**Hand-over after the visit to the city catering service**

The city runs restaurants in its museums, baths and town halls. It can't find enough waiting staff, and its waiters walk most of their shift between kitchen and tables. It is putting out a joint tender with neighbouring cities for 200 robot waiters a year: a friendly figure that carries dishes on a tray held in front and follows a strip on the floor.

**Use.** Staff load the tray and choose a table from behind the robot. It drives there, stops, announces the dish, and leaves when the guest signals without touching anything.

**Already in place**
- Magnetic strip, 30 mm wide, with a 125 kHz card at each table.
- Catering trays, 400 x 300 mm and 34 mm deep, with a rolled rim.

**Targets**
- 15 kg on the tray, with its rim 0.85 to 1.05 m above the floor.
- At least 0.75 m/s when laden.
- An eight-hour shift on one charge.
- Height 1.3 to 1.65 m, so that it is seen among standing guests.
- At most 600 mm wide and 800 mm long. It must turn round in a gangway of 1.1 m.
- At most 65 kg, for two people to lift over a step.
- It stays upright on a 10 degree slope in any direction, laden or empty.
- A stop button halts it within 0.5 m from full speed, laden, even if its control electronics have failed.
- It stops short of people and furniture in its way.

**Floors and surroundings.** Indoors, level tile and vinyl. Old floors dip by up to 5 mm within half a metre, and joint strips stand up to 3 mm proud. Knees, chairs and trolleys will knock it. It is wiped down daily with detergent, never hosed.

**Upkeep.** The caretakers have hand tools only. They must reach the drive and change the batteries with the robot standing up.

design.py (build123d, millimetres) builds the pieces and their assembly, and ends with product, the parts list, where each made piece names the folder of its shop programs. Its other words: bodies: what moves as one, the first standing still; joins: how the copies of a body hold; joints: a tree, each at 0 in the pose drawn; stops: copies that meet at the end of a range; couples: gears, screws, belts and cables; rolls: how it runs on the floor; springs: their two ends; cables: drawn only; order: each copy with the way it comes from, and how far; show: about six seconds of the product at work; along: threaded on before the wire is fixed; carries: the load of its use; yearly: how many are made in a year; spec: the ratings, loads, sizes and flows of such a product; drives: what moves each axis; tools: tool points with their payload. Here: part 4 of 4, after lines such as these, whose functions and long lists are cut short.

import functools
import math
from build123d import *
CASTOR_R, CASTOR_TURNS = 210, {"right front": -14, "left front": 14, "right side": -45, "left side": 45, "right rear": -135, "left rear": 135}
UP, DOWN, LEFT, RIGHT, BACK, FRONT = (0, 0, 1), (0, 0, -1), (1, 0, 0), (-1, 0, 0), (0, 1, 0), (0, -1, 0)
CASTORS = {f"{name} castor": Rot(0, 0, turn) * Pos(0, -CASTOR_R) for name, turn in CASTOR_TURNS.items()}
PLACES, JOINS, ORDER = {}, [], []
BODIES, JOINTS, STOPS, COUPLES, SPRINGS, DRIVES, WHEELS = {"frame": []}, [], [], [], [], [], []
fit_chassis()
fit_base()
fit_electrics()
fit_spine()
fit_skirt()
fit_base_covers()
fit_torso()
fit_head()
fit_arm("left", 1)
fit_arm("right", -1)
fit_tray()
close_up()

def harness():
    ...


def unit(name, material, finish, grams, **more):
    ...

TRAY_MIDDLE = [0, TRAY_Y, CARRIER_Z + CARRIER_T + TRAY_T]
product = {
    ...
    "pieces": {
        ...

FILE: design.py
        "Tray": unit("stainless catering tray 400 x 300 x 34, rolled rim", "stainless steel 304", "stainless steel", 760),
        "Dish": unit("oblong porcelain plate 275 x 185", "porcelain", "white plastic", 480, prop=True),
        "Scarf": unit("silk neckerchief 500 x 500", "fabric", "#7a4aa0 fabric", 25, flexible=True),
    },
    "bodies": BODIES,
    "joins": JOINS,
    "joints": JOINTS,
    "stops": STOPS,
    "couples": COUPLES,
    "springs": SPRINGS,
    "drives": DRIVES,
    "rolls": {"along": FRONT, "wheels": WHEELS},
    "tools": [{"on": "Tray-1", "at": TRAY_MIDDLE, "payload_kg": 15}],
    "carries": [{"on": ["Tray-1"], "newtons": 147}],
    # Rails
    #   24 V battery: two 12 V 22 Ah blocks in series, 15 A fuse, 10 A breaker; minus is bonded to the frame
    #   24 V charging, 4 A: socket, blocking diode, 6 A fuse, main fuse, so that the socket's pins are dead; the charger is set 0.4 V higher for the diode;
    #     its plug ties the third pin to minus, and the main board then opens the drive relay
    #   24 V drives, 6.4 A at peak: breaker, drive relay, both driver boards, on 1.5 mm2; a thermistor on each board holds the inrush to 10 A in all
    #   24 V logic, 0.7 A: breaker, main board's 2 A time-lag fuse, power button
    #   12 V, 0.6 A: converter, fed from the main board, to touch screen and voice module
    #   5 V, 0.4 A: regulator on the main board, to controller, encoders, sensors, card reader and radio
    # Loads
    #   each motor: its driver board (two BTN8982), two cores; pulses and the current signal, which limits it to 3.2 A, and the brake relay's coil: main board, six cores
    #   each encoder, guide sensor, radio: main board, four cores; each ultrasonic and hand sensor, card reader, screen, voice module: main board, three cores
    #   the hand sensors' leads part at the arm plug
    #   stop button, four cores: one closed contact feeds the drive relay's coil, the other both brake relays; the main board switches their common return
    #   drive relay: main board, three cores, for its coil and to read its output; a contact that stays shut keeps the robot from starting
    #   brake relay, on each driver board: when it drops, it takes the motor off the bridge and lays 10 ohm across it; laden, about 0.43 m to stop from 0.83 m/s
    #   power button: main board, three cores, for its contact and its lamp
    #   face board: two low-side outputs of the main board, three cores; each loudspeaker: voice module, two cores
    # Plugs on the main board: those that fit each other's sockets have the same pin-out
    #   24 V, one of each: supply JST VH 2, power button VH 3, converter PH 2, face PH 3, stop button PH 4, drive relay PH 5
    #   JST XH: charger's pin 2 ways; sensors and card reader 3; encoders, guide sensor, radio, screen and voice module 4; driver boards 6
    "cables": harness(),
    "order": ORDER,
    "show": [
        {"move": {"power button": 3}, "seconds": 0.3},
        {"light": True, "seconds": 0.4},
        {"move": {"roll": 600}, "seconds": 2.8},
        {"light": True, "seconds": 0.8},
        {"move": {"roll": 750, **{f"{name} castor swivel": 20 if abs(turn) < 90 else -20 for name, turn in CASTOR_TURNS.items()}}, "seconds": 1},
        {"move": {"roll": 950, **{f"{name} swivel": 0 for name in CASTORS}}, "seconds": 1.2},
        {"move": {"stop button": 5}, "seconds": 0.3}],
    "spec": {"grams": 57600, "size": [None, None, 1498], "volts": 24, "watts": 55, "run_hours": 8},
}
